**Hand-over note: 12 kV breaker for the narrow cubicle**

The customer builds 12 kV panels for small industrial substations and wants a side-mounted indoor vacuum circuit breaker for a narrow cubicle. We expect 1,200 a year. Works cost should stay near EUR 2,000.

**Fits into**
- Space 400 wide, 1,050 deep and 720 high, on a flat steel floor drilled to our pattern for M12 bolts. Anything worked by hand may reach 200 out past the front.
- Busbars come from the right, phases one behind another at 210 pitch, upper and lower joints 275 apart. Bars are 60 wide, with one M16 each.
- The cubicle's interlock takes the end of our switching shaft: ISO 14 spline, 6 x 26 x 30.
- Control through a 58-pin heavy-duty plug, 220 V DC.
- At most 105 kg, for their lifting truck.

**Duty**
- IEC 62271: 1,250 A, 25 kA for 4 s, 63 kA peak, 75 kV impulse, and for a minute 42 kV, above the standard's 28 kV.
- At least 125 of air between bare phases and to earth.
- O – 0.3 s – CO – 3 min – CO, and 10,000 operations.
- Ready for the next closing within 15 s by motor. By hand, no more than 250 N.
- It must open by hand, and on a fault, with the 220 V gone. Three current transformers then give 5 A each.
- One press gives one closing. Closing stays barred until the panel releases it.
- Position, readiness to close and number of operations are read from the front.

Indoors, -15 to +40 °C. The cubicle's doors guard everything, so we supply no covers.

**Our side:** a medium-sized switchgear works with sheet metal, welding, machining, moulding, resin casting, winding, vacuum brazing and assembly. Regular suppliers do castings, forgings, stampings, extrusions, gears, springs, heat treatment, plating, rubber, ceramics and electronics.

The designer's answer:

**Three poles behind a 400 mm front**

The busbars settle the poles: three in a row, 210 apart, terminals to the right. What is open is where the mechanism goes. A spring mechanism with its coils, motor and switches needs a box about 270 wide and 436 high. Under the poles, which are 484 high, that makes 920 against 720 allowed. Beside them it makes 270 + 176 = 446 wide against 400. At the front end of the row it costs only depth, and buttons, flags and handle face the operator. So the poles stand on a beam 170 wide and 155 high, and the box closes its front end.

At 63 kA peak the phases push each other sideways with 2e-7 x 63,000² x 0.87 / 0.21 x 0.275 = 900 N. Acting 295 above the beam on foot bolts 112 apart, that is 2.4 kN of pull on one pair. The beam's top is therefore 4 mm S355, with 3 mm sides and three bulkheads. Cast frames would need patterns and machining. The cost aim decides for laser-cut, folded and welded sheet. I keep it mostly at 3 mm: 5 mm throughout would add over 10 kg to a frame of about 22, and could use up the mass limit.

**Current and voltage in one casting**

An interrupter held between separate post insulators needs its own frame for the 900 N and collects dust. I cast interrupter, terminals and foot inserts into one epoxy body instead. Epoxy shrinks more than alumina: from a cure near 130 °C to -15 °C the difference is about 0.3 mm on the 84 mm ceramic, enough to crack the resin. A 3 mm silicone cushion takes it up.

The fixed stem is 30 mm copper, 1.8 A/mm². The moving stem is 26 mm with a flat: 2.5 A/mm², and 3.3 beside its tapped hole, where 381 mm² are left. Two bows of 60 foils, 0.1 x 34, lead on to the lower terminal with 408 mm² and 3.1 A/mm². Over 4 s at 25 kA the 381 mm² warm by about 100 K.

Contacts open 11 mm. Each contact spring gives 1,600 N at touch and 2,200 N after 4 mm of wipe, so the plunger under each rod travels 15 mm.

**Lifting three rods together**

A torsion shaft along the beam is the obvious way. At 30 mm diameter, with 120 N m for each pole, it would twist enough between first and last pole to let the last contact lag by 0.6 mm. It would also need a corner drive out of the mechanism. I use three bell cranks joined by two flat bars, 24 x 5. The bars shorten by about 0.03 mm over the same length, and all axes stay parallel. They work in compression: the first span carries 4.8 kN, and each bar buckles at 11.7 kN. The drive links push with 6,600 x 54 / 71 = 5.0 kN. A 6 mm end plate takes the reaction from the mechanism's rear bolts into the beam's sides.

Each plunger is screwed onto an M12 fork with a lock nut, so each pole's wipe is set in place through a window in the beam.

**Energy for O – CO**

A magnetic actuator can't be charged by hand, so I store the energy in springs. The duty needs an opening ready whenever the breaker is closed, and a closing ready at the same time. That means separate springs. Two opening springs, 560 N each when closed, are stretched by every closing. One closing spring is recharged while the breaker stands closed.

The closing spring goes from 200 to 1,430 N over 84 mm, 68 J. Contact springs take 3 x 1,900 N x 4 mm = 23 J and the opening springs about 22 J. A hook bent from its 7 mm wire would see over 930 MPa. Steel plates screwed onto its last turns avoid that, and allow bought spring stock, which suits the cost aim.

The crank asks 42 N m at worst. The gearmotor gives 6 x 44/20 x 76/12 x 0.8 = 67 N m at 30 degrees a second. The handle works the same large gear through a second pinion and a roller clutch. A one-way bearing keeps what the spring has left over after closing for the next charge.

**Holding 5 kN and letting go with a coil**

Closed, the main roller leans on its prop with nearly 5 kN. Straight on a release shaft, that would need some 8 N m to trip, far beyond a small solenoid. So a holding pawl props the roller and hangs on a trip latch. The load passes only 2.3 mm beside the latch's axle, and the catch lies 114 mm away: 5,000 x 2.3 / 114 = 100 N. Tripping then takes about 0.2 N m. Button, trip coil and three overcurrent releases all turn the same paddle, the upper two releases through a lever. The releases are fed by the transformers, so they need no 220 V. The cam leaves the roller after closing, so it can't block an opening.

The closing button reaches its shaft only through a small dog, which is drawn away as the breaker closes. That gives one closing for each press. A pawl bars the closing shaft by its own weight until the panel powers a magnet that lifts it. An oil damper governs the whole opening stroke.

**Materials and making**

Levers and links are laser-cut from S235, S355 or C45, and reamed or milled where the fit matters. Cam, latches and pinion shafts are case-hardened 16MnCr5, pins mostly 42CrMo4. Housings, posts and release shafts are turned from free-cutting steel. Bobbins, flags and the handle are moulded; at 1,200 a year their moulds pay, and the shapes carry draft. The interrupter's shields are stainless, drawn or turned, and brazed in. Bearings, clutches, gearmotor, switches, counter, damper, foil links, plug and terminal strip are bought.

**Order of assembly**

The frame is welded and coated. Damper, terminal strip, control lead, bell cranks and bars go in while the box is empty. The mechanism is built and wired on the bench between two 6 mm plates, 100 apart, and slides in from the front. The main shaft then goes through walls and plates and locates it; shims and bolts fix it at roof and back, and three plugs connect it. The closing spring is pinned to its hanger, the opening springs are hooked on, the drive links pinned to the first crank, poles bolted down and pinned, each wipe set, the damper adjusted.

**Against the brief**

- Space: met, 353 x 943 x 640 of 400 x 1,050 x 720, over plug, shaft end, earth bolt, counter and poles. The handle swings about 150 of the 200 out past the box.
- Mass: met by estimate, 85 to 93 of 105 kg. To be weighed.
- Busbars 210 by 275, 60 wide, M16: met. Floor: met, four 13 mm holes.
- Air: met as drawn within the new breaker, but only just: 150 between terminals, about 140 from the lower one to the beam, and about 131 inside the pole, from the foil link's screws to the edge of the earthed spring cup. Each millimetre of contact wear takes one off that last figure. With the 8 mm heads of cap screws it would start at 127, and 2 mm of wear would leave only 125. So the foil link has button-head screws, 4.4 mm high, which leave 127 + 3.6 - 4 = 126.6 even with the whole wipe worn away. Tolerances may take only 1.6 of that: their sum must be worked out before release, and the rod's resin drawn over the cup's edge if it is more. Above the upper bars only 92 are left to the top of the space, so an earthed roof there misses the 125. The customer must say what lies above, and whether an insulating barrier, not in the model yet, may make up for the missing 33.
- Interlock spline: size met. Only about 7 mm stands past the right circlip and 6 past the left, so the coupling must be tried; if it needs more, the shaft must grow to the right, where the plug already reaches 50 further.
- 58-pin plug, 220 V DC: met.
- 1,250 A, 25 kA for 4 s, 63 kA peak, 75 kV and 42 kV: to be tested. The foil link and the stem's threaded end run above the 3 A/mm² I would like; if they get too hot, the link needs more foils and the stem a thicker end.
- O – CO duty, 10,000 operations, -15 to +40 °C: to be tested.
- Motor charging: met by calculation, 188 degrees plus at most 120 to catch a notch, about 10 s of the 15.
- Handle: met by calculation, about 65 N of the 250, at 130 mm from its axis.
- Opening by hand without supply: met, with 6.5 N on the button. On a fault: to be tested. The top release must give 15 N where I expect 21.
- One closing for each press: met in layout, but the dog passes the held rod by only 1.5 mm, 0.9 with play; whether tolerances leave any of this is still to be added up.
- Barred until released: met. Position and number of operations at the front: met. Readiness: missed; the flag shows the spring charged, but not whether the panel has released the closing. Before the design is released, the blocking magnet must also work a mark that shows this at the front. The magnet starts with only 1 N and moves 4.5 mm straight toward the reader, so a light mark that makes this stroke plain to see has to be worked out, and whether the small magnet still moves freely with it has to be tried. The model doesn't have this mark.
- No covers: met; the box is open to the front.
- Cost: not costed, so the EUR 2,000 aren't shown; the parts list must be priced first. Welded sheet, spring stock and bought units serve it.

Weak spots, still open: the closing spring holds only 1.5 times what the other springs take, and I would rather have 80 J. With 10 J of friction, 13 J are left; if closing onto a fault takes more, the spring must be made stronger. Opening speed depends on friction and damper setting: I calculate 0.95 to 1.15 m/s where the interrupter asks 0.9 to 1.3, to be measured. Of the trip latch's 2.3 mm, friction and its return spring use 0.4 and tolerances 0.5. The control board can be reached only with the mechanism out; the customer's service must be asked about that. The current transformers must be shorted before the control plug or the releases' plug is pulled. This last point I don't leave to care, as an open transformer can give a deadly voltage: three protectors are to come with each breaker, one to be wired across each transformer on the panel's side of the control plug before the panel is first switched on. A protector shorts its transformer by itself, but only for as long as it is open, or its release would stay dead on the next fault; it is set above the voltage a release takes on a fault, and the test on a fault is done with the protectors wired in. They aren't in the model yet, and the customer has still to agree to wire them.

design.py (build123d, millimetres) builds the pieces and their assembly, and ends with product, the parts list, where each made piece names the folder of its shop programs. Its other words: bodies: what moves as one, the first standing still; joins: how the copies of a body hold; joints: a tree, each at 0 in the pose drawn; after: joints that move first; stops: copies that meet at the end of a range; loops: pins that close a linkage; couples: gears, screws, belts and cables; followers: pushed along until they touch; springs: their two ends; order: each copy with the way it comes from, and how far; show: about six seconds of the product at work; stands: false if it is held, hung or bolted down; mounted: what a wall, door or bench holds; along: threaded on before the wire is fixed; yearly: how many are made in a year; spec: the ratings, loads, sizes and flows of such a product; drives: what moves each axis; tools: tool points with their payload; harnesses: wires and cables with their ends, holds and runs, cut to length; fills: oil, gas, sand, potting or vacuum in a vessel, not drawn. Part 1 of 7:

FILE: design.py
"""Side-mounted indoor vacuum circuit breaker, 12 kV, 1250 A, 25 kA. It stands closed, with its closing spring charged."""
import math
from typing import NamedTuple

from build123d import *


def polar(radius, angle):
    return Vector(radius * math.cos(math.radians(angle)), radius * math.sin(math.radians(angle)))


def heading(way):
    return math.degrees(math.atan2(way.Y, way.X))


def meet(a, reach_a, b, reach_b, side):
    """The pin that joins an arm from a and an arm from b; side 1 is left of the line from a to b."""
    gap = (b - a).length
    return a + polar(reach_a, heading(b - a) + side * math.degrees(math.acos((reach_a**2 + gap**2 - reach_b**2) / (2 * reach_a * gap))))


# x runs across the box, y from its open front along the beam. A place in the side view is Vector(y, z);
# its angles count from +y toward +z.
ZERO = Vector(0, 0)
RUN, PRESS, FLOAT = 0.05, 0.03, 0.2  # running play and interference on the diameter, end float
HARD_PRESS = 0.02  # interference in a thin, hardened eye
LIGHT_PRESS = 0.02  # of a thin bearing housing in its plate; more would close the seat inside it
OVERSIZE = 0.06  # of drawn cups and grooved pins before they are pressed in
LOOSE = 0.25  # play of pins in laser-cut and moulded holes
H6, N6, NEEDLE_PLAY = 0.005, 0.02, 0.03  # under nominal: a raceway ground to h6 and a drawn cup's seat bored to N6; over nominal: the bore inside the needles
WELD_PLAY = 0.7  # at each end of what lies between welded sheets
DRAFT = 0.6  # degrees, on mouldings
CLINCH_HOLES = {4: 5.4, 5: 6.4}  # for the self-clinching nuts of these threads

# Box
SHEET, BEND_R = 3, 3
BOX_HALF, BOX_H, BOX_DEEP_TOP, BOX_DEEP, BOX_STEP = 135, 436, 168, 203, 204
WALL_X, ROOF_Z, BACK_Y = BOX_HALF - SHEET, BOX_H - SHEET, BOX_DEEP_TOP - SHEET
BASE_HALF, LIP_H = 142, 20
LIPS = [(-131.5, -61), (-34.5, 64.5), (89, 131.5)]
COVER_SCREW_X, COVER_SCREW_Z = 120, 12
LIFT_HOLE, LIFT_HOLE_D = Vector(136, 402), 30
WALL_HOLES = [(y, z) for y in (18, 28) for z in (114, 372)]
WALL_FIXINGS = [(y, z) for y in (76, 170) for z in (12, 72)]
WALL_RELIEFS = [(160, 428), (162, 200), (195, 196), (195, 8)]
HANGER, HANGER_X, HANGER_T = Vector(78, 416), -93, 6

# Beam
MID_X = 15  # the middle plane of mechanism, beam and poles
POLE_PITCH, FIRST_POLE = 210, 366
POLE_YS = [FIRST_POLE + k * POLE_PITCH for k in range(3)]
BEAM_HALF, BEAM_H, BEAM_END = 85, 155, 892
BEAM_TOP_T, BEAM_TOP_R = 4, 4  # it takes the poles' tilt in a short circuit
BEAM_INSIDE = BEAM_H - BEAM_TOP_T
WINDOW_W, WINDOW_H, WINDOW_Z, WINDOW_OFF = 90, 80, 42, 33
FIRST_WINDOW_W, FIRST_WINDOW_Y = 50, 245
SLOT_W, SLOT_H, PIN_HOLE_D = 30, 60, 16
TAB_H, TAB_ZS, TAB_OFF, TAB_L = 32, (28, 124), 35.5, 2.5
BRACKET_GAP, BRACKET_H = 22, 54
END_PLATE_T, LINK_WINDOW = 6, (MID_X - 14, MID_X + 14, 30, 100, 4)
FLOOR_HOLES = [(x, 130) for x in (-105, 105)] + [(MID_X + x, 868) for x in (-50, 50)]  # for M12
EARTH = (MID_X, BEAM_END, 120)

# Pole, measured from its foot
LOWER_Z, TERMINAL_GAP, TERMINAL_X, TERMINAL_D = 167, 275, 110, 60
UPPER_Z = LOWER_Z + TERMINAL_GAP
TERMINAL_THREAD, TERMINAL_THREAD_L = 16, 30
POLE_R, SHOULDER_Z, HEAD_R, NOSE_R, NOSE_X = 58.5, 385, 42, 34.5, 109
SKIRT_X, SKIRT_H, BLEND_R = 77, 168, 7
FOOT_X, FOOT_HALF, FOOT_H = (-66, 78), 70, 50
SHED_PITCH, FIRST_SHED = 16, 30
FOOT_BOLTS = [(x, y) for x in (-52, 64) for y in (-56, 56)]
INSERT_D, INSERT_L, INSERT_THREAD_L = 18, 28, 20
GAP, WIPE = 11, 4
INSERT_PROUD = 1  # the pole stands on its inserts, so that the foot bolts clamp only metal
POLE_Z = BEAM_H + INSERT_PROUD
STROKE = GAP + WIPE
BOTTLE_Z, CAP_H, CAP_T, CAP_R, CAP_D, CAP_HOLE = 196, 10, 1.5, 4.5, 80, 34
CERAMIC_D, CERAMIC_BORE, CERAMIC_H, RING_T, CUSHION_T = 84, 72, 80, 2, 3
RING_Z = BOTTLE_Z + CAP_H + CERAMIC_H
BOTTLE_TOP = RING_Z + RING_T + CERAMIC_H + CAP_H
CONTACT_Z, CONTACT_D, CONTACT_T, SPIGOT_D, SPIGOT_L = 294, 56, 10, 20, 4
SHIELD_D, SHIELD_H, CUP_T, CUP_R, BELLOWS_SHIELD_D = 68, 90, 1, 3, 58
GUIDE_D, GUIDE_T, GUIDE_L = 66, 3, 20
ARC_SLOTS, ARC_SLOT_W, ARC_SLOT_OFF = 4, 3, 14.5
STEM_D, STEM_FLAT_X, STEM_FLAT_L, BELLOWS_D, BELLOWS_BORE, BELLOWS_L = 26, -10, 49, 44, 34, 56
STEM_THREAD, FIXED_THREAD_L, MOVING_THREAD_L, STUD_THREAD_L = 12, 40, 28, 24
BELLOWS_TOP, END_SHIELD_HOLE = BOTTLE_Z + CAP_T + BELLOWS_L, BELLOWS_D + 0.4
LOWER_PAD, UPPER_PAD, LOWER_TERMINAL_X = LOWER_Z - 11, UPPER_Z - 16, 35
UPPER_SEAT_HALF, LOWER_SEAT_X, STEM_SCREW_SEAT = 21, 61, 4
PALM_T, PALM_HALF, PALM_BOLTS, PALM_THREAD_L = 10, 16.5, [(44, -13), (44, 13)], 21  # the laminated link's fixed end
BOW_W, BOW_T, BOW_R, SHOE_T, SHOE_HALF = 34, 7, 16.5, 14, 27  # its two bows and its moving end
SHOE_TOP = LOWER_PAD - PALM_T + BOW_T + 2 * BOW_R
STEM_SOCKET = 4  # the moving stem's flat seat in the shoe
STEM_END = SHOE_TOP - STEM_SOCKET
ROOM_R, ROOM_REACH, STEM_HOLE, ROD_SHED_PITCH = 44.5, 12, 34, 12  # the rod's room
APRON_Z, APRON_H, APRON_R, APRON_GAP = 22, 44, 49.3, 3.5  # a shed that hangs in it like a bell
ROD_Z, ROD_TOP, CUP_D, CUP_BORE, CUP_DEEP, RETAINER_T, RETAINER_THREAD, SPANNER_R = 16, 137, 52, 45, 78, 8, 48, 18
STUD_D, STUD_HEAD, STUD_WASHER_T = 19, ROD_TOP - 19, 3
STUD_COLLAR = SHOE_TOP - SHOE_T - STUD_WASHER_T
PLUNGER_D, PLUNGER_HEAD, CONTACT_SPRING_L, FORK_END, FORK_L, GUIDE_HOLE = 24, 6, 60, -11, 27, 30
FORK_D, FORK_TOP, FORK_THREAD, FORK_RELIEF, FORK_FREE, FORK_GRIP, LOCK_NUT_T = 23, 22, 12, 3, 5, 16, 6  # the wipe's adjuster, from the rod pin
PLUNGER_END, PLUNGER_THREAD_L, PLUNGER_FLATS, PLUNGER_FLAT_L = FORK_TOP + FORK_FREE + LOCK_NUT_T, 22, 21, 7

# Linkage in the beam
CRANK_ARM, CRANK_Z, CRANK_T, BAR_ARM, LINK_ARM = 54, 120, 10, 50, 77
PIVOTS = [Vector(y - CRANK_ARM, CRANK_Z) for y in POLE_YS]
SLOT_DROP, CRANK_SLOT = 9, (CRANK_ARM - 0.5, CRANK_ARM + 5)  # the rod pin's slot lies under the pivot, and level when closed, so that the contact force doesn't push the rod aside
OPEN_PIN = Vector(CRANK_ARM, SLOT_DROP + STROKE)
CRANK_SWING = (heading(OPEN_PIN) - math.degrees(math.asin(SLOT_DROP / OPEN_PIN.length))) / 2
ROD_PIN_Z = CRANK_Z - SLOT_DROP
PLUNGER_NECK = POLE_Z + ROD_Z + RETAINER_T + WIPE - ROD_PIN_Z
BAR_PINS = [pivot + polar(BAR_ARM, CRANK_SWING - 90) for pivot in PIVOTS]
LINK_END = PIVOTS[0] + polar(LINK_ARM, CRANK_SWING - 90)
LINK_L, BAR_W, BAR_T, BAR_GAP = 143.6, 24, 5, 5.3
PIN_D, ROD_PIN_D, PIVOT_D, BUSH_D = 12, 10, 14, 20
PIVOT_PLAY = 0.08  # 0.05 is left once the bush is pressed in and the pin phosphated

# Mechanism frame
PLATE_T, BAY, PLATE_Y = 6, 100, 2
BAY_L, BAY_R = MID_X - BAY / 2, MID_X + BAY / 2
OUT_L, OUT_R = BAY_L - PLATE_T, BAY_R + PLATE_T
CROSS, CROSS_BOLT = 20, 30
FIXING_SHIM, FIXING_HOLE = 1, 10  # the main shaft locates the mechanism in the box, and shims fill what is then left at roof and back
TOP_BAR, FRONT_BAR = Vector(36, ROOF_Z - FIXING_SHIM - CROSS / 2), Vector(13, 67)
TOP_BOLTS = [(MID_X + side * CROSS_BOLT, TOP_BAR.X) for side in (-1, 1)]
REAR_BARS = [Vector(BOX_DEEP - SHEET - FIXING_SHIM - CROSS / 2, z) for z in (32, 132)]
REAR_BOLTS = [(MID_X + side * CROSS_BOLT, bar.Y) for bar in REAR_BARS for side in (-1, 1)]
CROSS_BARS = [TOP_BAR, FRONT_BAR, *REAR_BARS]
CROSS_THREAD_L, ANCHOR_THREAD_L = 12, 15
GROMMET_D, GROMMET, LEAD_GROMMET, FIXTURE_HOLES = 20, Vector(146, 400), Vector(122, 413), [Vector(160, 20), Vector(100, 416)]
STOP_D, STOP_SEAT_D, STOP_COLLAR_D = 8, 10, 13

# Main shaft: spline ISO 14, 6 x 26 x 30
MAIN, MAIN_HALF, SPLINE_D, SPLINE_ROOT, SPLINE_W = Vector(141, 117), 150, 30, 26, 6
HOUSING_D, HOUSING_FLANGE, HOUSING_SPIGOT, BEARING_D, BEARING_W = 56, 6, 52, 47, 9
BEARING_SEAT = BEARING_D - 0.01
MAIN_NEEDLE_W, MAIN_NEEDLE_RACE, NEEDLE_FLANGE = 17, 35, 14  # the two bearings beside the main levers, which share 8.5 kN
SHAFT_SHIM = 1.5  # behind the left circlip, chosen to suit the welded box
ROLLER_BORE, ROLLER_ROW = 16, 10
CHEEK_T, CHEEK_GAP, CHEEK_PIN_D = 8, 22, 10 - 0.02
CHEEK_L, CHEEK_R = MID_X - CHEEK_GAP / 2, MID_X + CHEEK_GAP / 2
DRIVE_ARM, ROLLER_ARM, ROLLER_ANGLE, ROLLER_R = 56, 55, 208, 13
DRIVE_PIN = meet(MAIN, DRIVE_ARM, LINK_END, LINK_L, -1)
OPEN = heading(meet(MAIN, DRIVE_ARM, PIVOTS[0] + polar(LINK_ARM, -CRANK_SWING - 90), LINK_L, -1) - MAIN) - heading(DRIVE_PIN - MAIN)
OVERTRAVEL = 0.7  # degrees past closed, so that the holding pawl drops in
ROLLER = MAIN + polar(ROLLER_ARM, ROLLER_ANGLE)
OPENING_ANCHOR, OPENING_OFF, OPENING_NECK, ANCHOR_NECK, NECK_HALF = Vector(28, 23), 27, 8, 10, 2.8
HOOK_CLIP = OPENING_OFF + NECK_HALF + 1.5
LEVER_ARM, LEVER_ANGLE, LEVER_T, LEVER_TIP = 40, 15, 8, 11
LEVER_END = MAIN + polar(LEVER_ARM, LEVER_ANGLE)
DAMPER_X, DAMPER_Y, DAMPER_STROKE, DAMPER_H, DAMPER_FOOT = 100, 180, 20, 84, 21  # it governs the whole opening stroke
DAMPER_SHIM = 1  # chosen on the built breaker to set the gap
DAMPER_Z = SHEET + DAMPER_SHIM
DAMPER_TOP = (MAIN + polar(LEVER_ARM, LEVER_ANGLE + OPEN)).Y - LEVER_TIP + DAMPER_STROKE
AUX_Z, AUX_H, AUX_EYE_T, AUX_SCREWS = 148, 44, 2, [Vector(168, 185), Vector(190, 160)]
AUX_X = DAMPER_X + LEVER_T / 2 + FLOAT + AUX_EYE_T / 2
AUX_FRONT, AUX_WAFERS = 156, [6.5 + 10.5 * k for k in range(5)]
AUX_TERMINALS = [(x, AUX_Z + 35.5 - 9 * k) for x in AUX_WAFERS for k in range(4)]  # down each wafer: two for its make contact, two for its break contact

# Charging train
MODULE, WHEEL_TEETH, PINION_TEETH, SHIFT, BACKLASH = 1.5, 76, 12, 0.3, 0.1
MID_TEETH, MOTOR_TEETH, STAGE_X, STAGE_W = 44, 20, -51.5, 8
CAM = Vector(69, 149)
UPPER_ANGLE, LOWER_ANGLE, OUTPUT_ANGLE = 105, 238, 55
UPPER = CAM + polar(MODULE * (WHEEL_TEETH + PINION_TEETH) / 2, UPPER_ANGLE)
LOWER = CAM + polar(MODULE * (WHEEL_TEETH + PINION_TEETH) / 2, LOWER_ANGLE)
OUTPUT = UPPER + polar(MODULE * (MID_TEETH + MOTOR_TEETH) / 2, OUTPUT_ANGLE)
WHEEL_X, WHEEL_W, DRIVER_R, NOTCH_R, NOTCH_RELIEF, NOTCHES, OVERRUN = -19, 14, 24, 21, 4, 3, 20
PINION_BUSH_D, PINION_BUSH_L, PINION_FLANGE, SLEEVE_BORE = 20, 10, 3, 14.5
BUSH_PROUD = PINION_BUSH_L - PINION_FLANGE - PLATE_T
PINION_X, PINION_SHAFT_D, PINION_FLATS, GEAR_BUSH_D = (BAY_L + PINION_FLANGE + FLOAT, -3), 14, 11, 23
MOTOR, MOTOR_D, MOTOR_END, GEARBOX_END = Vector(42, 264), 60, 89, 12
MOTOR_SCREWS = [Vector(18, 258), Vector(24, 286), Vector(84, 286)]
HANDLE_X, HANDLE_W, HANDLE_SKIN, HANDLE_SWING = 77.5, 18, 3, 60
SPUR_L, SPUR_W, HANDLE_STOP_ANGLE = 36, 16, 24  # two spurs of the handle's core end its swing on one stop
SPUR_TOUCH = Vector(SPUR_L, (SPUR_W + STOP_SEAT_D) / 2)
HANDLE_STOP = LOWER + polar(SPUR_TOUCH.length, HANDLE_STOP_ANGLE)
SPUR_ANGLES = [HANDLE_STOP_ANGLE + heading(SPUR_TOUCH), HANDLE_STOP_ANGLE - heading(SPUR_TOUCH) - HANDLE_SWING]
HANDLE_STUD, HANDLE_ANCHOR = LOWER + polar(35, 112), Vector(100, 122)
BACKSTOP_L, BACKSTOP_SCREWS = 22, [polar(22, 124), polar(22, 304)]
CLUTCH_D, CLUTCH_L, BACKSTOP_BORE = 20, 16, 16
CLUTCH_SEAT = BUSH_PROUD + 0.1 + CLUTCH_L
HUB_X, HUB_L, HUB_D, HUB_COLLAR_D = OUT_R + BUSH_PROUD + FLOAT, 26, 25, 27  # the handle's hub

# Camshaft; it runs against the count of the angles
CAMSHAFT_D, CAM_X, CAM_T, CAM_BASE = 20, 4.5, 12, 21
KEY, KEY_SEAT, KEYWAY_TOP = 6, CAMSHAFT_D / 2 - 3.5, CAMSHAFT_D / 2 + 2.8  # DIN 6885
CAM_RISE, CAM_DROP = 145, 153  # degrees of the closing stroke
CAM_SKEW, PAWL_PIN_SEAT, STOP_ROLLER_SEAT = 0.6, 8, 10
CAM_HOUSING_D, CAM_HOUSING_L, CAM_HOUSING_SPIGOT, CAM_BEARING_D = 44, 12, 34, 26
SPRAG_W, SPRAG_FLANGE, SPRAG_FLANGE_D, SPRAG_RACE = 14, 12, 62, 32  # a one-way bearing with the sizes of 6204
RING_KEY, RING_KEY_L, RING_KEY_SEAT = 3, 10, BEARING_D / 2 - 1.5  # in its outer ring
SPRAG_X, LOW_KEY, LOW_KEY_SEAT = BAY_R - SPRAG_FLANGE, 4, CAMSHAFT_D / 2 - 2.5  # DIN 6885-3
KEYWAYS = [(CAM_X, CAM_T, KEY_SEAT), (SPRAG_X, SPRAG_W, LOW_KEY_SEAT)]  # start, length, and floor from the axis
THROW, THROW_ANGLE, THROW_X, THROW_T = 42, 260, -76, 12
THROW_PIN = CAM + polar(THROW, THROW_ANGLE)
DISCHARGED = round(THROW_ANGLE - heading(HANGER - CAM))
SPRING_X = -102.5
SPRING_SPAN, SPRING_LEAN = (HANGER - THROW_PIN).length, heading(HANGER - THROW_PIN) - 90
EYE_T, EYE_R, EYE_HALF, BOSS_D = 6, 15.5, 31, 25  # the closing spring's end plates
BOSS_SEAT, BOSS_BORE, BOSS_BUSH_D, BOSS_BUSH_L = 22, 16, 18, 20
COIL_END, EYE_PITCH, EYE_HOLE, EYE_TURNS = 20, 10, 7.7, (0.25, 0.75, 1.25, 1.75)  # from a pin to the wire's end; the turns at which the wire passes through the plate
FLAG_LOBE, FLAG_NOTCH, FLAG_LEAD = 25.5, 19.5, 7  # the step cam on the spring crank; degrees from its edge to the latched position
PAWL, PAWL_X, PAWL_T, PAWL_BORE, PAWL_LIFT = CAM + polar(37, 49), -1.7, 6, 9, 8.5
PAWL_LINE = (DRIVER_R + NOTCH_R) / 2
PAWL_REACH = math.sqrt((PAWL - CAM).length ** 2 - PAWL_LINE**2)
HOOK_ANGLE = heading(PAWL - CAM) - heading(Vector(PAWL_LINE, PAWL_REACH))
STOP_ANGLE, STOP_ROLLER_R, PAWL_TAIL, PAWL_SEAT = 73, 8, 47.6, 44
STOP_ROLLER = CAM + polar(29, STOP_ANGLE)
KNOCK_OFF = CAM + polar(PAWL_TAIL + 7, STOP_ANGLE)
LIMIT_X, LIMIT_W, LIMIT_Z = 104.5, 17, 162
LIMIT_LOBE, LIMIT_NOTCH, LIMIT_LEAD, LIMIT_STROKE, LIMIT_HUB = 23, 21, 9, 3.5, 36
DOWEL_D, DOWEL_L, DOWEL_XS = 6, 32, (THROW_X + THROW_T / 2 + 1, 96)  # the cross pins of spring crank and limit cam
LIMIT_BACK = 39
LIMIT_TERMINALS = [(LIMIT_W / 2 + x, 186 + 11 * k) for k in range(3) for x in (-4, 4)]  # two for each break contact, then two for the make contact
LIMIT_SCREWS = [Vector(32, 172), Vector(32, 197.4)]
CARRIER_T, CARRIER_Y, CARRIER_Z, CARRIER_H, CARRIER_SCREW_X, SWITCH_BLOCK = 2, 42, 185, 38, 93, (10, 30, 28)  # the limit switch comes off to the front on its carrier
SWITCH_BLOCK_SCREWS, SWITCH_BLOCK_THREAD_L = [Vector(CARRIER_Y + SWITCH_BLOCK[0] / 2, CARRIER_Z + z) for z in (-8, 8)], 8

# Latches and releases
AXLE, AXLE_D, LATCH_T, TRIP_LATCH_X = Vector(125, 191), 18, 8, 17.5
LATCH_BEARING_D, LATCH_BEARING_W, LATCH_HUB_R, LATCH_WASHER_T = 26, 16, 19, 3  # each latch turns on a needle bearing
LATCH_BORE = LATCH_BEARING_D - HARD_PRESS
LATCH_PROUD, CLOSING_LATCH_X = (LATCH_BEARING_W - LATCH_T) / 2, TRIP_LATCH_X + LATCH_BEARING_W + FLOAT
LATCH_WASHER_XS = (TRIP_LATCH_X - LATCH_PROUD - FLOAT - LATCH_WASHER_T, CLOSING_LATCH_X + LATCH_T + LATCH_PROUD + FLOAT)
TRIP_FACE, CLOSING_FACE = 70.7, 37  # the way each roller pushes: 2.3 and 17 past the axle, so that the latch is thrown out; friction and the return spring take 0.4 of it
LATCH_STOP, REST_TURN = Vector(112, 278.5), 0.15  # unloaded, both latches fall back so far onto one rod, 0.45 off their catches; the trip latch's roller then still pushes 2 past the axle
TRIP_SWING, CLOSING_SWING = 4, 6.5
HOLD_L, HOLD_LAP, HOLD_SWING = 40, 2.5, 14  # the holding pawl, from its pin to the main roller
JOINT, JOINT_TURN = ROLLER + polar(ROLLER_R + HOLD_L, TRIP_FACE), TRIP_FACE - 90  # where the pawl's fork hangs on the trip latch's tongue
JOINT_R, JOINT_SHOULDER, JOINT_PIN_D, JOINT_BORE, JOINT_SLOT = 6.5, 8, 6, 6.1, 4
HEEL, SEAT_D, SEAT_DEEP = Vector(13, -2), 5.5, 1.5  # the seat of the pawl's spring, from the joint
TRIP_SHAFT, CLOSING_SHAFT, RELEASE_D, RELEASE_JOURNAL, RELEASE_TURN = Vector(108, 304), Vector(140, 304), 16, 6, 12
PADDLE_T, PADDLE_SEAT, PADDLE_R, PADDLE_HOLE, BLADE_HALF, CATCH_PLAY = 3, 2, 6, 4.3, 10, 0.15  # the seat lies past the shaft's axis


class Release(NamedTuple):
    """A release shaft and its paddle: a catch plate on top of the shaft (side 1) or under it, with a blade bent up in front."""
    at: Vector
    side: int
    bend: float
    height: float
    blade_x: float
    ends: tuple
    screw_xs: tuple
    spring_x: float
    land_turn: float

    @property
    def turn(self):
        """At rest. Released, the plate lies along the path of the latch's tip."""
        return heading(self.at - AXLE) - 90 + RELEASE_TURN

    @property
    def middle(self):
        return self.side * (PADDLE_T / 2 - PADDLE_SEAT)

    @property
    def knee(self):
        return Vector(-RELEASE_D / 2 - (PADDLE_R + PADDLE_T / 2) * math.tan(math.radians(self.bend / 2)), self.middle)

    @property
    def face(self):
        """From the axis to the blade's front."""
        return self.knee.dot(polar(1, 270 - self.bend)) + PADDLE_T / 2

    def front(self, z, radius, pushed=0):
        """How far back a round tip reaches that lies on the blade at that height."""
        lean = math.radians(self.turn + 90 - self.bend - pushed)
        return math.floor(10 * (self.at.X - (z - self.at.Y) * math.tan(lean) - (self.face + radius) / math.cos(lean) + radius)) / 10


COIL_XS, STUD_L, STUD_NECK = (MID_X - 24.5, MID_X + 24.5), 16, 13
TRIP = Release(TRIP_SHAFT, side=1, bend=100, height=50, blade_x=COIL_XS[1], ends=(16.5, 49.5), screw_xs=(31, 44), spring_x=OUT_R - STUD_NECK, land_turn=TRIP_SWING)
CLOSING = Release(CLOSING_SHAFT, side=-1, bend=90, height=60, blade_x=-3.5, ends=(-13.5, 42.5), screw_xs=(-3.5, 29), spring_x=OUT_L + STUD_NECK, land_turn=CLOSING_SWING + 0.7)
PEG_D, PEG_L, PEG_COLLAR_D, PEG_HEAD, CLOSING_STOP_TURN = 5, 45, 9, (7, 1), 14
CLOSING_STOP = CLOSING_SHAFT + Vector(PADDLE_T - CLOSING.face + PEG_D / 2 + 0.01, 45).rotate(Axis.Z, CLOSING.turn - CLOSING_STOP_TURN)
RETURN_SPAN, NECK_D, PEG_ARM = 45, 3.2, 16
SPRING_ROD, SPRING_ROD_D = Vector(156, 250), 8
TRIP_STUD, CLOSING_STUD = SPRING_ROD + polar(RETURN_SPAN, 185), Vector(125, 262)
LATCH_ANCHOR = CLOSING_STUD + polar(RETURN_SPAN, 208)
TRIP_PEG, CLOSING_PEG = TRIP_SHAFT + polar(PEG_ARM, RELEASE_TURN - 90), CLOSING_SHAFT + polar(PEG_ARM, RELEASE_TURN + 90)
TRIP_ANCHOR, CLOSING_ANCHOR = TRIP_PEG + polar(RETURN_SPAN, 0), CLOSING_PEG + polar(RETURN_SPAN, 180)

# Springs: wire, outside diameter, active coils, free length
CLOSING_SPRING, OPENING_SPRING = (7, 51, 19.5, 171.5), (5, 38, 14, 136)
CONTACT_SPRING, RETURN_SPRING, HANDLE_SPRING, PAWL_SPRING = (7.5, 44, 4.5, 75), (0.8, 8, 26, 35), (1.2, 10, 42, 68), (0.6, 5, 8, 19)
LATCH_SPRING = (1, 8, 24, 39)
RELEASE_SPRING = (0.6, 8, 26.25, 31)  # the quarter coil crosses its hooks
PLUNGER_SPRING, MAGNET_SPRING = (0.4, 5.5, 14, 26), (0.3, 5, 24, 24)
CLOSING_WIRE, OPENING_WIRE, RETURN_WIRE, LATCH_WIRE, RELEASE_WIRE, HANDLE_WIRE = [sizes[0] for sizes in (CLOSING_SPRING, OPENING_SPRING, RETURN_SPRING, LATCH_SPRING, RELEASE_SPRING, HANDLE_SPRING)]


# Solenoids

class Solenoid(NamedTuple):
    """Its yoke is a length of box tube. z runs from the wall that the plunger stands out of; the foot looks toward +y."""
    width: float
    depth: float
    wall: float
    bore: float
    cone: float
    stroke: float
    screws: list

    @property
    def winding_d(self):
        return self.depth - 2 * (self.wall + WINDING_GAP)

    @property
    def bobbin_l(self):
        return COIL_L - 2 * self.wall - FLOAT

    @property
    def outlet(self):
        return Vector(self.width / 2 - 4, self.wall + 3 - self.depth / 2)


SHUNT = Solenoid(width=35, depth=35, wall=2.5, bore=14, cone=6, stroke=9, screws=[(-12, 10), (12, 40)])  # closing and trip coil
SMALL = Solenoid(width=32, depth=30, wall=2.5, bore=12, cone=4, stroke=6.5, screws=[(11, 25), (11, 43)])  # overcurrent releases and blocking magnet
COIL_L, PLUNGER_OUT, BUTTON_D, BUTTON_L, BUTTON_OUT, BUTTON_STEM = 50, 7, 12, 7, 20, 8
TIP_Z, TIP_D, POCKET_D, POCKET_Z, CORE_SPIGOT, STAKE_D, STAKE_H, OUTLET_D = 27, 7, 6, 46, 8, 9, 1, 5
PUSH_D, PUSH_HEAD_D, PUSH_GRIP, PUSH_GUIDE, LINER_T, BOBBIN_T, BOBBIN_FLANGE, BUTTON_T = 4, 6, 10, 4.3, 0.5, 1.1, 1.4, 2
CORE_END, CONTROL_VOLTS = COIL_L + STAKE_H, 220
WINDING_GAP = 1  # from the wire to the earthed yoke, with three turns of polyester tape, 5 kV each, in it
SHUNT_WINDING, OVERCURRENT_WINDING, MAGNET_WINDING = (8100, 0.14, 0.33), (380, 0.6, 5), (38000, 0.05, 0.0108)  # turns, wire, amperes
COIL_Y, COIL_Z = 18, 345
SHELF_T, EAR_ZS, PAD_SCREWS = 2, (333, 369), [Vector(9, 339), Vector(9, 363)]
SHELF_SCREWS = [Vector(30, 316), Vector(60, 316)]
SHELF_FRONT, SHELF_TAB = COIL_Y - 5, Vector(2, 314)
SHELF_Z = COIL_Z - SHUNT.depth / 2
COIL_SCREWS = [(coil_x + x, COIL_Y + z) for coil_x in COIL_XS for x, z in SHUNT.screws]
PAD_T, RELAY_Y, RELAY_PITCH = 5, 17, 32.5  # the overcurrent releases
RELAY_X, RELAY_ZS = OUT_R + PAD_T + SMALL.depth / 2, [320.5 + k * RELAY_PITCH for k in range(3)]
RELAY_SCREWS = [Vector(RELAY_Y + z, relay_z - x) for relay_z in RELAY_ZS for x, z in SMALL.screws]
RELAY_REACH = TRIP.front(RELAY_ZS[0], PUSH_HEAD_D / 2, RELEASE_TURN)
RELAY_LEVER, RELAY_LEVER_T, TOE_Z, TOE_R, WING = Vector(86, 422), 6, 336, 4, (12, 38)
WING_WINDOW, TAB_WINDOW = (80, 98, 310, 346, 3), (71, 90, 324, 339, 3)
MAGNET_X, MAGNET_Y, MAGNET_Z, MAGNET_STROKE, MAGNET_SHEET = -15, 39, 387.5, 4.5, 2
MAGNET_BACK, MAGNET_TOP, MAGNET_IN = MAGNET_Y + COIL_L, MAGNET_Z + SMALL.depth / 2, SMALL.stroke - MAGNET_STROKE
MAGNET_SCREWS, MAGNET_BRACKET_SCREWS = [(MAGNET_X + x, MAGNET_BACK - z) for x, z in SMALL.screws], [Vector(22, 380), Vector(95, 377.5)]

# Interlocks: a pawl hooks behind the closing paddle's blade, and the closing rod reaches the blade only through a dog
PAWL_POST, POST_D, HOOK_T, HOOK_DEEP = Vector(95, 357), 8, 3, 2
INTERLOCK_X, INTERLOCK_SWING, BLOCKING_X, BLOCKING_SWING = -18, 21, -12.8, 8
BLADE_TOP = CLOSING_SHAFT + Vector(PADDLE_T - CLOSING.face, CLOSING.height).rotate(Axis.Z, CLOSING.turn)
INTERLOCK_PEG, INTERLOCK_STUD, POST_COLLAR_D = PAWL_POST + polar(30, 252), Vector(99, 370), 11
DOG, DOG_T, DOG_BORE, DOG_STUD_D, DOG_STUD_L, DOG_GAP = PAWL_POST + polar(30, 35), 3, 6, 9, 13, 0.4
DOG_X, DOG_LIFTED = INTERLOCK_X - FLOAT - DOG_T, COIL_Z + (PUSH_HEAD_D + DOG_STUD_D) / 2 + 2.2  # breaker closed, the stud passes 1.5 over the rod even where the dog hangs plumb
DOG_STUD = Vector(CLOSING.front(DOG_LIFTED, DOG_STUD_D / 2) - DOG_STUD_D / 2 - FLOAT, DOG_LIFTED)
INTERLOCK_ANCHOR = INTERLOCK_STUD + polar(RETURN_SPAN, 0)
BLOCKING_KNEE, BLOCKING_TIP, BLOCKING_R = Vector(111, 389), Vector(109.5, 398.5), 3
MICRO_X, MICRO_Y, MICRO_T, MICRO_OUT, MICRO_STROKE, MICRO_BUTTON_X = -4.8, 100, 6.4, 1.5, 1, BLOCKING_X + HOOK_T / 2
MICRO_SCREWS = [(MICRO_X + x, MICRO_Y - 7) for x in (-4.75, 4.75)]  # subminiature switch to DIN 41635 B

# Flags and counter
FLAG_R, FLAG_W, FLAG_T, FLAG_X = 55, 44, 2.5, -54
POSITION_FLAG, CHARGE_FLAG = Vector(46, 341), Vector(46, 271)
FLAG_HUB, FLAG_BORE, SIGN_TILT, SIGN_OFF, SIGN_DEEP = OUT_L - FLOAT - FLAG_X, 8, 5, 11.5, 1
STRAP_T, SMALL_PIN_D = 2, 5
STRAP_X = FLAG_X - FLAG_T - FLOAT - STRAP_T
POSITION_LINK_L, POSITION_ARM, COUNTER_LINK_L, COUNTER_ARM = 256, 46, 157, 26
POSITION_PIN = meet(POSITION_FLAG, POSITION_ARM, LEVER_END, POSITION_LINK_L, 1)
FLAG_SWING = heading(POSITION_PIN - POSITION_FLAG) - heading(meet(POSITION_FLAG, POSITION_ARM, MAIN + polar(LEVER_ARM, LEVER_ANGLE + OPEN), POSITION_LINK_L, 1) - POSITION_FLAG)
CHARGE_PIN = CHARGE_FLAG + polar(16, -42.5)
FEELER, FEELER_T, FEELER_NOSE_R = Vector(94, 203), 3, 1.5
FEELER_X, FLAG_ANCHOR = FLAG_X - FLAG_T - FLOAT - FEELER_T, CHARGE_PIN + polar(RETURN_SPAN, 55)
COUNT_PIN = POSITION_FLAG + polar(45, 203)
COUNTER, COUNTER_X, COUNTER_W = Vector(-9, 171), -68, 34
COUNTER_PIN = meet(COUNTER, COUNTER_ARM, COUNT_PIN, COUNTER_LINK_L, -1)
COUNTER_SCREW_ZS, COUNTER_BRACKET_SCREWS = (163, 182), [Vector(16, 151), Vector(16, 183)]
COUNTER_THREAD_L, AUX_THREAD_L, ELBOW_THREAD_L = 7.5, 12, 10.5

# Wiring
BOARD_X, BOARD_Z, BOARD_W, BOARD_H, BOARD_T, BOARD_OFF = -97, 320, 64, 120, 1.6, 6
BOARD_HOLES = [(x * (BOARD_W / 2 - 5), z * (BOARD_H / 2 - 5)) for x in (-1, 1) for z in (-1, 1)]
BOARD_SHEET, BOARD_BACK, BOARD_FLANGE = 2, BACK_Y - FIXING_SHIM, 20  # the board's carrier, on the left plate
BOARD_CARRIER_SCREWS = [Vector(BOARD_BACK - 13.5, BOARD_Z + z) for z in (-38, 38)]
BLOCK_PITCH, INPUT_X, INPUT_WAYS, OUTPUT_X, OUTPUT_WAYS = 7.62, -24, 10, 25, 8  # the board's headers
BLOCK_ROWS = [((INPUT_WAYS - 1) / 2 - k) * BLOCK_PITCH for k in range(INPUT_WAYS)]
BOARD_Y = BOARD_BACK - BOARD_SHEET - BOARD_OFF - BOARD_T
RAIL_X, RAIL_Z, RAIL_L, RAIL_SCREW, WAYS, WAY_PITCH = 104, 260, 95, 25, 17, 5.08  # below the overcurrent releases, open to the front
STRIP_H, STRIP_HALF, STRIP_END, STRIP_SOCKET_W, STRIP_SOCKET_DEEP = 30, 25, 4, 15.2, 8


class Ways(NamedTuple):
    """The ways of the terminal strip that one plug takes: its socket and their push-in terminals, from the rail's middle, and the lowest of them."""
    socket_x: float
    terminal_x: float
    lowest: int
    count: int

    @property
    def z(self):
        return (self.lowest + (self.count - WAYS) / 2) * WAY_PITCH


LOOM_WAYS, RELEASE_WAYS, SIGNAL_WAYS = Ways(-16.5, 20, 0, 10), Ways(-16.5, 20, 11, 6), Ways(0, 12.5, 0, 14)

# Harnesses and what holds them
HARNESS_D, LOOM_D, SIGNAL_LEADS_D, RELEASE_LEADS_D, MAGNET_LEADS_D = 15, 9, 8, 5, 5.5  # the bundles
INLET_X, INLET_D, INLET_BORE = 102, 22, 19  # where the control lead comes through the roof: the mechanism slides out past it
WALL_STUD_D, WALL_STUD_L, WALL_STUD_FLANGE, LUG_T = 6, 10, (13, 1.5), 0.8  # inside the right wall, for the lead's two clamps and its earth lug
CLAMP_T, CLAMP_W, CLAMP_REACH, CLAMP_PITCH, CLAMP_LEAN, TOP_CLAMP = 1, 15, 21, 40, 14, Vector(78, 368)
CLAMPS, WALL_SEAT_X = [TOP_CLAMP + polar(k * CLAMP_PITCH, CLAMP_LEAN - 90) for k in range(2)], WALL_X - WALL_STUD_FLANGE[1]
CLAMP_STUDS, LUG_STUD = [at + polar(CLAMP_REACH, CLAMP_LEAN) for at in CLAMPS], Vector(145, 324)
MOUNT_REACH, MOUNT_W, MOUNT_H, MOUNT_FLOOR = 9, 10, 7, 2  # the mounts for cable ties; below stand the place of each one's screw, and the way from there to its bridge
LOOM_TIES = [(Vector(94, 221), -55), (Vector(90, 266), 70), (Vector(110, 321), 65), (Vector(130, 364), 65)]  # on the right plate: clear of the strip's plugs, then behind the trip paddle's wing
POST_TIES, CLAMP_POST_L = [(Vector(84, 296), -25), (Vector(113, 212), -80)], 22  # on posts above the loom, for the releases' leads and the signal leads
INPUT_TIE, OUTPUT_TIE, OUTPUT_TIE_TURN, OUTPUT_TIE_POST = Vector(135, 361), (-89, 388), 230, (7.1, 25)  # on the left plate, and on the board's carrier
BRACKET_TIE, TONGUE_X, TONGUE_HALF, TIE_SLOT = (6, LEAD_GROMMET.X), 9.5, 9.5, (6, 3)  # on a tongue of the magnet's bracket; the loom is tied under its end, through the slot
RIGHT_TIE_SCREWS = [at for at, _ in LOOM_TIES + POST_TIES]
MINI_FIT_PITCH, MINI_FIT_MORE, MINI_FIT_DEEP = 4.2, 1.4, 9  # Mini-Fit Jr. sockets
COIL_SOCKET, COIL_SOCKET_W, COIL_SOCKET_L, COIL_SOCKET_Z = (27, 80), 11.6, 24, 388
MOTOR_SOCKET_X, MOTOR_SOCKET_R, MOTOR_SOCKET_ANGLE = 79, 34, -45  # it passes the corner of the right plate's notch
LEAD_ROOT = 6  # a winding's leads run straight for so far on each side of their bush
SPADE_W, SPADE_T, SPADE_L = 4.8, 0.8, 6.4  # flat tabs to DIN 46244
HATCH_XS, HATCH_ZS, HATCH_T, HATCH_LAP = (32, 102.5, 129), (112, BEAM_H + 1), 1.5, 18  # the auxiliary switch comes out through the box's back, over and beside the beam
HATCH_SCREWS = [(HATCH_XS[0] - HATCH_LAP / 2, 178), (117, HATCH_ZS[0] - HATCH_LAP / 2)]

# Control plug
ELBOW_X, ELBOW_Y, ELBOW_Z, ELBOW_R, ELBOW_MOUTH = 90, 71, BOX_H + 29, 23, 57
ELBOW_SCREWS = [(ELBOW_X + x, ELBOW_Y + side * y) for x, y in ((-12, 17), (8, 17)) for side in (-1, 1)]
PLUG_X, PLUG_L, PLUG_Y, PLUG_W, PLUG_Z, PLUG_H = 13, 189, 144, 66, 457, 79
PLUG_MOUTH, PLUG_AXIS_Z, PLUG_LEVER_X, PLUG_LEVER_R, PLUG_SEAM = -9, 512, 109, 32, 10
PLUG_LEVER_Z = BOX_H + PLUG_LEVER_R
PLUG_INSERT, PLUG_GRIP_X, PLUG_GRIP_L = 30, 12, 8  # the insert's back, and the cord grip
CONDUIT_D, CONDUIT_ROOT, CONDUIT_WALL, CONDUIT_PITCH, CONDUIT_BEND_X, CONDUIT_GRIP = 38, 33, 1, 9, -50, 13.5


# Sketches that many pieces use

def outline(points):
    """A polygon; a third number rounds that corner."""
    spots = [p if isinstance(p, Vector) else Vector(p[0], p[1]) for p in points]
    turning = sum(a.cross(b).Z for a, b in zip(spots, spots[1:] + spots[:1]))
    with BuildSketch() as sketch:
        Polygon(*(spots if turning > 0 else spots[::-1]), align=None)
        for point, spot in zip(points, spots):
            if not isinstance(point, Vector) and len(point) == 3:
                fillet(sketch.vertices().sort_by_distance(spot)[0], point[2])
    return sketch.sketch


def panel(x0, x1, y0, y1, radius=0):
    with BuildSketch() as sketch:
        with Locations(((x0 + x1) / 2, (y0 + y1) / 2)):
            RectangleRounded(x1 - x0, y1 - y0, radius) if radius else Rectangle(x1 - x0, y1 - y0)
    return sketch.sketch


def arm(a, radius_a, b, radius_b):
    """Two circles and the tangents between them."""
    way, flare = heading(b - a), math.degrees(math.acos((radius_a - radius_b) / (b - a).length))
    with BuildSketch() as sketch:
        with BuildLine():
            ThreePointArc(a + polar(radius_a, way + flare), a - polar(radius_a, way), a + polar(radius_a, way - flare))
            ThreePointArc(b + polar(radius_b, way - flare), b + polar(radius_b, way), b + polar(radius_b, way + flare))
            for side in (flare, -flare):
                Line(a + polar(radius_a, way + side), b + polar(radius_b, way + side))
        make_face()
    return sketch.sketch


def folded(points, thickness, radius):
    """The section of a bent sheet, from its middle line."""
    spots = [Vector(*p) for p in points]
    lefts = [polar(thickness / 2, heading(b - a) + 90) for a, b in zip(spots, spots[1:])]
    sides = []
    for side in (1, -1):
        bends = [(spot + (a + b) * side / (1 + a.dot(b) / a.dot(a)), radius + thickness * (a.cross(b).Z * side < 0)) for spot, a, b in zip(spots[1:], lefts, lefts[1:])]
        sides.append([spots[0] + lefts[0] * side, *[(spot.X, spot.Y, r) for spot, r in bends], spots[-1] + lefts[-1] * side])
    return outline(sides[0] + sides[1][::-1])


def turned(start, *steps, bore=0, edge=0.3, lead_in=0):
    """The half section of a turned piece along z: from start, each step is (diameter, up to z). edge and lead_in chamfer its ends, outside and in the bore."""
    points, z = [], start
    for diameter, end in steps:
        points += [(diameter / 2, z), (diameter / 2, end)]
        z = end
    if edge:
        first, last = points[0][0], points[-1][0]
        points = [(first - edge, start), (first, start + edge), *points[1:-1], (last, z - edge), (last - edge, z)]
    if lead_in:
        points = [(bore / 2 + lead_in, start), *points, (bore / 2 + lead_in, z)]
    return Plane.XZ * outline([(bore / 2, start + lead_in), *points, (bore / 2, z - lead_in)])


CLIPS = {4: (9, 0.7), 6: (12, 0.7), 8: (16, 1), 10: (20, 1.2), 12: (23, 1.3)}  # DIN 6799: groove, outside, thickness


def clip_end(diameter, groove, z, land=1.5):
    """The steps of a shaft's end with an E-clip's groove from z."""
    return (diameter, z), (groove, z + CLIPS[groove][1] + 0.05), (diameter, z + CLIPS[groove][1] + land)


def toothed(teeth, shift=0.0):
    """Involute teeth of 20 degrees; one is centred on +x."""
    pitch_r, pressure = MODULE * teeth / 2, math.radians(20)
    base, tip, root = pitch_r * math.cos(pressure), pitch_r + MODULE * (1 + shift), pitch_r - MODULE * (1.25 - shift)
    thick = MODULE * (math.pi / 2 + 2 * shift * math.tan(pressure)) - BACKLASH

    def half(radius):
        slope = math.acos(min(base / radius, 1))
        return math.degrees(thick / 2 / pitch_r + math.tan(pressure) - pressure - math.tan(slope) + slope)

    low = max(base, root)
    with BuildSketch() as sketch:
        with BuildLine():
            edges = []
            for k in range(teeth):
                middle = 360 * k / teeth
                for side in (-1, 1):
                    edges.append(Edge.make_three_point_arc(*[polar(r, middle + side * half(r)) for r in (low, (low + tip) / 2, tip)]))
                    if root < low:
                        edges.append(Edge.make_line(polar(root, middle + side * half(low)), polar(low, middle + side * half(low))))
                edges.append(Edge.make_three_point_arc(*[polar(tip, middle + side * half(tip)) for side in (-1, 0, 1)]))
                edges.append(Edge.make_three_point_arc(*[polar(root, middle + a) for a in (half(low), 180 / teeth, 360 / teeth - half(low))]))
            add(edges)
        make_face()
    return sketch.sketch


def in_mesh(turn, teeth, way, other_teeth):
    """How far a wheel is turned that lies in the direction way from one that is turned by turn."""
    return way + 180 - 180 / other_teeth + (way - turn) * teeth / other_teeth


def splined(less=0.0, turn=0):
    with BuildSketch() as sketch:
        for k in range(3):
            Rectangle(2 * SPLINE_D, SPLINE_W - less, rotation=turn + 60 * k)
        Circle((SPLINE_D - less / 2) / 2, mode=Mode.INTERSECT)
        Circle((SPLINE_ROOT - less) / 2)
    return sketch.sketch


def rounds(diameter, places):
    with BuildSketch() as sketch:
        with Locations(*places):
            Circle(diameter / 2)
    return sketch.sketch


def hexagon(flats):
    with BuildSketch() as sketch:
        RegularPolygon(flats / 2, 6, major_radius=False)
    return sketch.sketch


def side_plane(x):
    return Plane.YZ.offset(x)


def front_plane(y):
    """Sketches on it are (x, z); it looks toward -y."""
    return Plane.XZ.offset(-y)


def level(z):
    return Plane.XY.offset(z)


WHEEL_TURN = HOOK_ANGLE - OVERRUN
UPPER_TURN = in_mesh(WHEEL_TURN, WHEEL_TEETH, UPPER_ANGLE, PINION_TEETH)
LOWER_TURN = in_mesh(WHEEL_TURN, WHEEL_TEETH, LOWER_ANGLE, PINION_TEETH)
OUTPUT_TURN = in_mesh(UPPER_TURN, MID_TEETH, OUTPUT_ANGLE, MOTOR_TEETH)
CUT = Mode.SUBTRACT

# Welded frame

def make_base_plate():
    flat_from = SHEET + BEND_R
    with BuildPart() as plate:
        with BuildSketch():
            add(panel(-BASE_HALF, BASE_HALF, flat_from, BOX_DEEP))
            add(panel(MID_X - BEAM_HALF, MID_X + BEAM_HALF, BOX_DEEP, BEAM_END))
            add(rounds(13, FLOOR_HOLES), mode=CUT)
            for pole_y, pivot in zip(POLE_YS, PIVOTS):  # ways in for the foot bolts and the bell cranks
                add(rounds(26, [(MID_X + x, pole_y + y) for x, y in FOOT_BOLTS]), mode=CUT)
                add(panel(MID_X - 26, MID_X + 26, pivot.X + 14, pivot.X + 109, 6), mode=CUT)
        extrude(amount=SHEET)
        with Locations(*[Location((DAMPER_X + side * DAMPER_FOOT, DAMPER_Y), (180, 0, 0)) for side in (-1, 1)]):
            CounterSinkHole(2.25, 4.48, counter_sink_angle=90)
        for x0, x1 in LIPS:
            extrude(side_plane(x0) * folded([(flat_from + 1, SHEET / 2), (SHEET / 2, SHEET / 2), (SHEET / 2, LIP_H)], SHEET, BEND_R), x1 - x0)
        extrude(front_plane(SHEET) * rounds(CLINCH_HOLES[5], [(side * COVER_SCREW_X, COVER_SCREW_Z) for side in (-1, 1)]), SHEET, mode=CUT)
    return plate.part


def wall_outline():
    deep, step = BOX_DEEP - SHEET, BOX_STEP - SHEET
    with BuildSketch() as sketch:
        add(outline([(0, SHEET), (deep, SHEET), (deep, step, BEND_R), (BACK_Y, step, BEND_R + SHEET), (BACK_Y, ROOF_Z, BEND_R), (0, ROOF_Z)]))
        for diameter, places in ((LIFT_HOLE_D, [LIFT_HOLE]), (HOUSING_SPIGOT, [MAIN]), (4, WALL_RELIEFS), (5.5, WALL_FIXINGS)):
            add(rounds(diameter, places), mode=CUT)
    return sketch.sketch


def make_right_wall():
    with BuildPart() as wall:
        extrude(wall_outline(), SHEET)
        extrude(rounds(4, WALL_HOLES), SHEET, mode=CUT)
    return wall.part


def make_left_wall():
    with BuildPart() as wall:
        extrude(wall_outline(), SHEET)
        extrude(rounds(20, [HANGER]), SHEET, mode=CUT)  # for the hanger pin
    return wall.part


def make_hood():
    """Roof and stepped back of the box, in one strip."""
    half = SHEET / 2
    line = [(0, BOX_H - half), (BOX_DEEP_TOP - half, BOX_H - half), (BOX_DEEP_TOP - half, BOX_STEP - half), (BOX_DEEP - half, BOX_STEP - half), (BOX_DEEP - half, SHEET)]
    with BuildPart() as hood:
        extrude(side_plane(-BOX_HALF) * folded(line, SHEET, BEND_R), 2 * BOX_HALF)
        with BuildSketch(level(ROOF_Z)):
            add(rounds(FIXING_HOLE, TOP_BOLTS))
            add(rounds(INLET_D, [(INLET_X, ELBOW_Y)]))
            add(rounds(4.5, ELBOW_SCREWS))
        extrude(amount=SHEET, mode=CUT)
        extrude(front_plane(BOX_DEEP_TOP) * rounds(CLINCH_HOLES[4], [(RAIL_X, RAIL_Z + side * RAIL_SCREW) for side in (-1, 1)]), SHEET, mode=CUT)
        with BuildSketch(front_plane(BOX_DEEP)):
            add(rounds(FIXING_HOLE, REAR_BOLTS))
            add(panel(*LINK_WINDOW))
            add(rounds(4, HATCH_SCREWS))
        extrude(amount=SHEET, mode=CUT)
        extrude(front_plane(BOX_DEEP) * hatch_outline(HATCH_XS, HATCH_ZS, BOX_STEP + 5), SHEET + BEND_R + 1, mode=CUT)  # it runs over the bend
    return hood.part


def hatch_outline(xs, zs, top):
    (left, knee, right), (low, high) = xs, zs
    return outline([(x, z, 3) for x, z in ((left, high), (knee, high), (knee, low), (right, low), (right, top), (left, top))])


def make_hatch():
    """Behind it lie the auxiliary switch, its two screws and its pin."""
    (left, knee, _), (low, high) = HATCH_XS, HATCH_ZS
    with BuildPart() as hatch:
        extrude(hatch_outline((left - HATCH_LAP, knee, WALL_X), (low - HATCH_LAP, high + 2), BOX_STEP - SHEET), HATCH_T)
        extrude(rounds(4.5, HATCH_SCREWS), HATCH_T, mode=CUT)
    return hatch.part


def make_spring_hanger():
    """Hangs from the roof; the long seam spreads the closing spring's pull."""
    top = ROOF_Z - HANGER.Y
    right = [(42, top), (42, top - 8, 4), (12, -EYE_R, 10)]
    with BuildPart() as hanger:
        extrude(outline(right + [(-p[0], *p[1:]) for p in right[::-1]]), HANGER_T)
        Hole(BOSS_BORE / 2)
    return hanger.part


def make_beam_side():
    top, end = BEAM_INSIDE, BEAM_END - BEAM_TOP_T
    with BuildPart() as side:
        with BuildSketch():
            add(outline([(BOX_DEEP, SHEET), (end, SHEET), (end, top, BEAM_TOP_R), (BOX_DEEP, top)]))
            with Locations((FIRST_WINDOW_Y, WINDOW_Z + WINDOW_H / 2)):
                RectangleRounded(FIRST_WINDOW_W, WINDOW_H, 1.5, mode=CUT)
            with Locations(*[(y + WINDOW_OFF, WINDOW_Z + WINDOW_H / 2) for y in POLE_YS]):
                RectangleRounded(WINDOW_W, WINDOW_H, 1.5, mode=CUT)
            with Locations(*[(pivot.X, WINDOW_Z + SLOT_H / 2) for pivot in PIVOTS]):
                RectangleRounded(SLOT_W, SLOT_H, 1.5, mode=CUT)
            add(rounds(PIN_HOLE_D, PIVOTS), mode=CUT)
            with Locations(*[(pivot.X - TAB_OFF, z) for pivot in PIVOTS for z in TAB_ZS], *[(pivot.X + TAB_OFF, TAB_ZS[1]) for pivot in PIVOTS]):
                Rectangle(SHEET + 0.2, TAB_H + 0.2, mode=CUT)
        extrude(amount=SHEET)
    return side.part


def make_beam_top():
    """Carries the poles and folds down to close the beam's end."""
    half = BEAM_TOP_T / 2
    with BuildPart() as top:
        extrude(side_plane(-BEAM_HALF) * folded([(BOX_DEEP, BEAM_H - half), (BEAM_END - half, BEAM_H - half), (BEAM_END - half, SHEET)], BEAM_TOP_T, BEAM_TOP_R), 2 * BEAM_HALF)
        with BuildSketch(level(BEAM_INSIDE)):
            add(rounds(GUIDE_HOLE, [(0, y) for y in POLE_YS]))
            add(rounds(11, [(x, pole_y + y) for pole_y in POLE_YS for x, y in FOOT_BOLTS]))
        extrude(amount=BEAM_TOP_T, mode=CUT)
        extrude(front_plane(BEAM_END) * rounds(13, [(0, EARTH[2])]), BEAM_TOP_T, mode=CUT)
    return top.part


def make_beam_end_plate():
    """Lies behind the box's back and leads the drive links' thrust from the mechanism's four bolts into the beam's sides."""
    half = BEAM_HALF - SHEET
    with BuildPart() as plate:
        with BuildSketch():
            add(panel(MID_X - half, MID_X + half, SHEET, BEAM_INSIDE, 6))
            add(rounds(FIXING_HOLE, REAR_BOLTS), mode=CUT)
            add(panel(*LINK_WINDOW), mode=CUT)
        extrude(amount=END_PLATE_T)
    return plate.part


def make_bulkhead():
    half, opening = BEAM_HALF - SHEET, [(34, 12, 4), (34, 90, 4), (18, 90, 4), (18, 112, 4)]
    with BuildPart() as bulkhead:
        with BuildSketch():
            add(panel(-half, half, SHEET, BEAM_INSIDE))
            with Locations(*[(0, z) for z in TAB_ZS]):
                Rectangle(2 * (half + TAB_L), TAB_H)
            add(outline(opening + [(-x, z, radius) for x, z, radius in opening[::-1]]), mode=CUT)
        extrude(amount=SHEET)
    return bulkhead.part


def make_right_crank_bracket():
    """Runs back from a bulkhead, then out to the beam's side; its origin is on the bell crank's axis."""
    x, wall, middle = BRACKET_GAP + SHEET / 2, BEAM_HALF - SHEET, TAB_ZS[1] - CRANK_Z
    with BuildPart() as bracket:
        extrude(level(middle) * folded([(x, SHEET / 2 - TAB_OFF), (x, TAB_OFF), (wall, TAB_OFF)], SHEET, BEND_R), BRACKET_H / 2, both=True)
        with Locations((wall + TAB_L / 2, TAB_OFF, middle)):
            Box(TAB_L, SHEET, TAB_H)
        extrude(side_plane(BRACKET_GAP) * rounds(PIVOT_D, [ZERO]), SHEET, mode=CUT)
    return bracket.part


def make_left_crank_bracket():
    right = make_right_crank_bracket()
    with BuildPart() as bracket:
        mirror(right, Plane.YZ)
    return bracket.part


# Linkage in the beam

def sleeve(diameter, bore, length, edge=0.3, lead_in=0):
    with BuildPart() as part:
        revolve(turned(0, (diameter, length), bore=bore, edge=edge, lead_in=lead_in), Axis.Z)
    return part.part
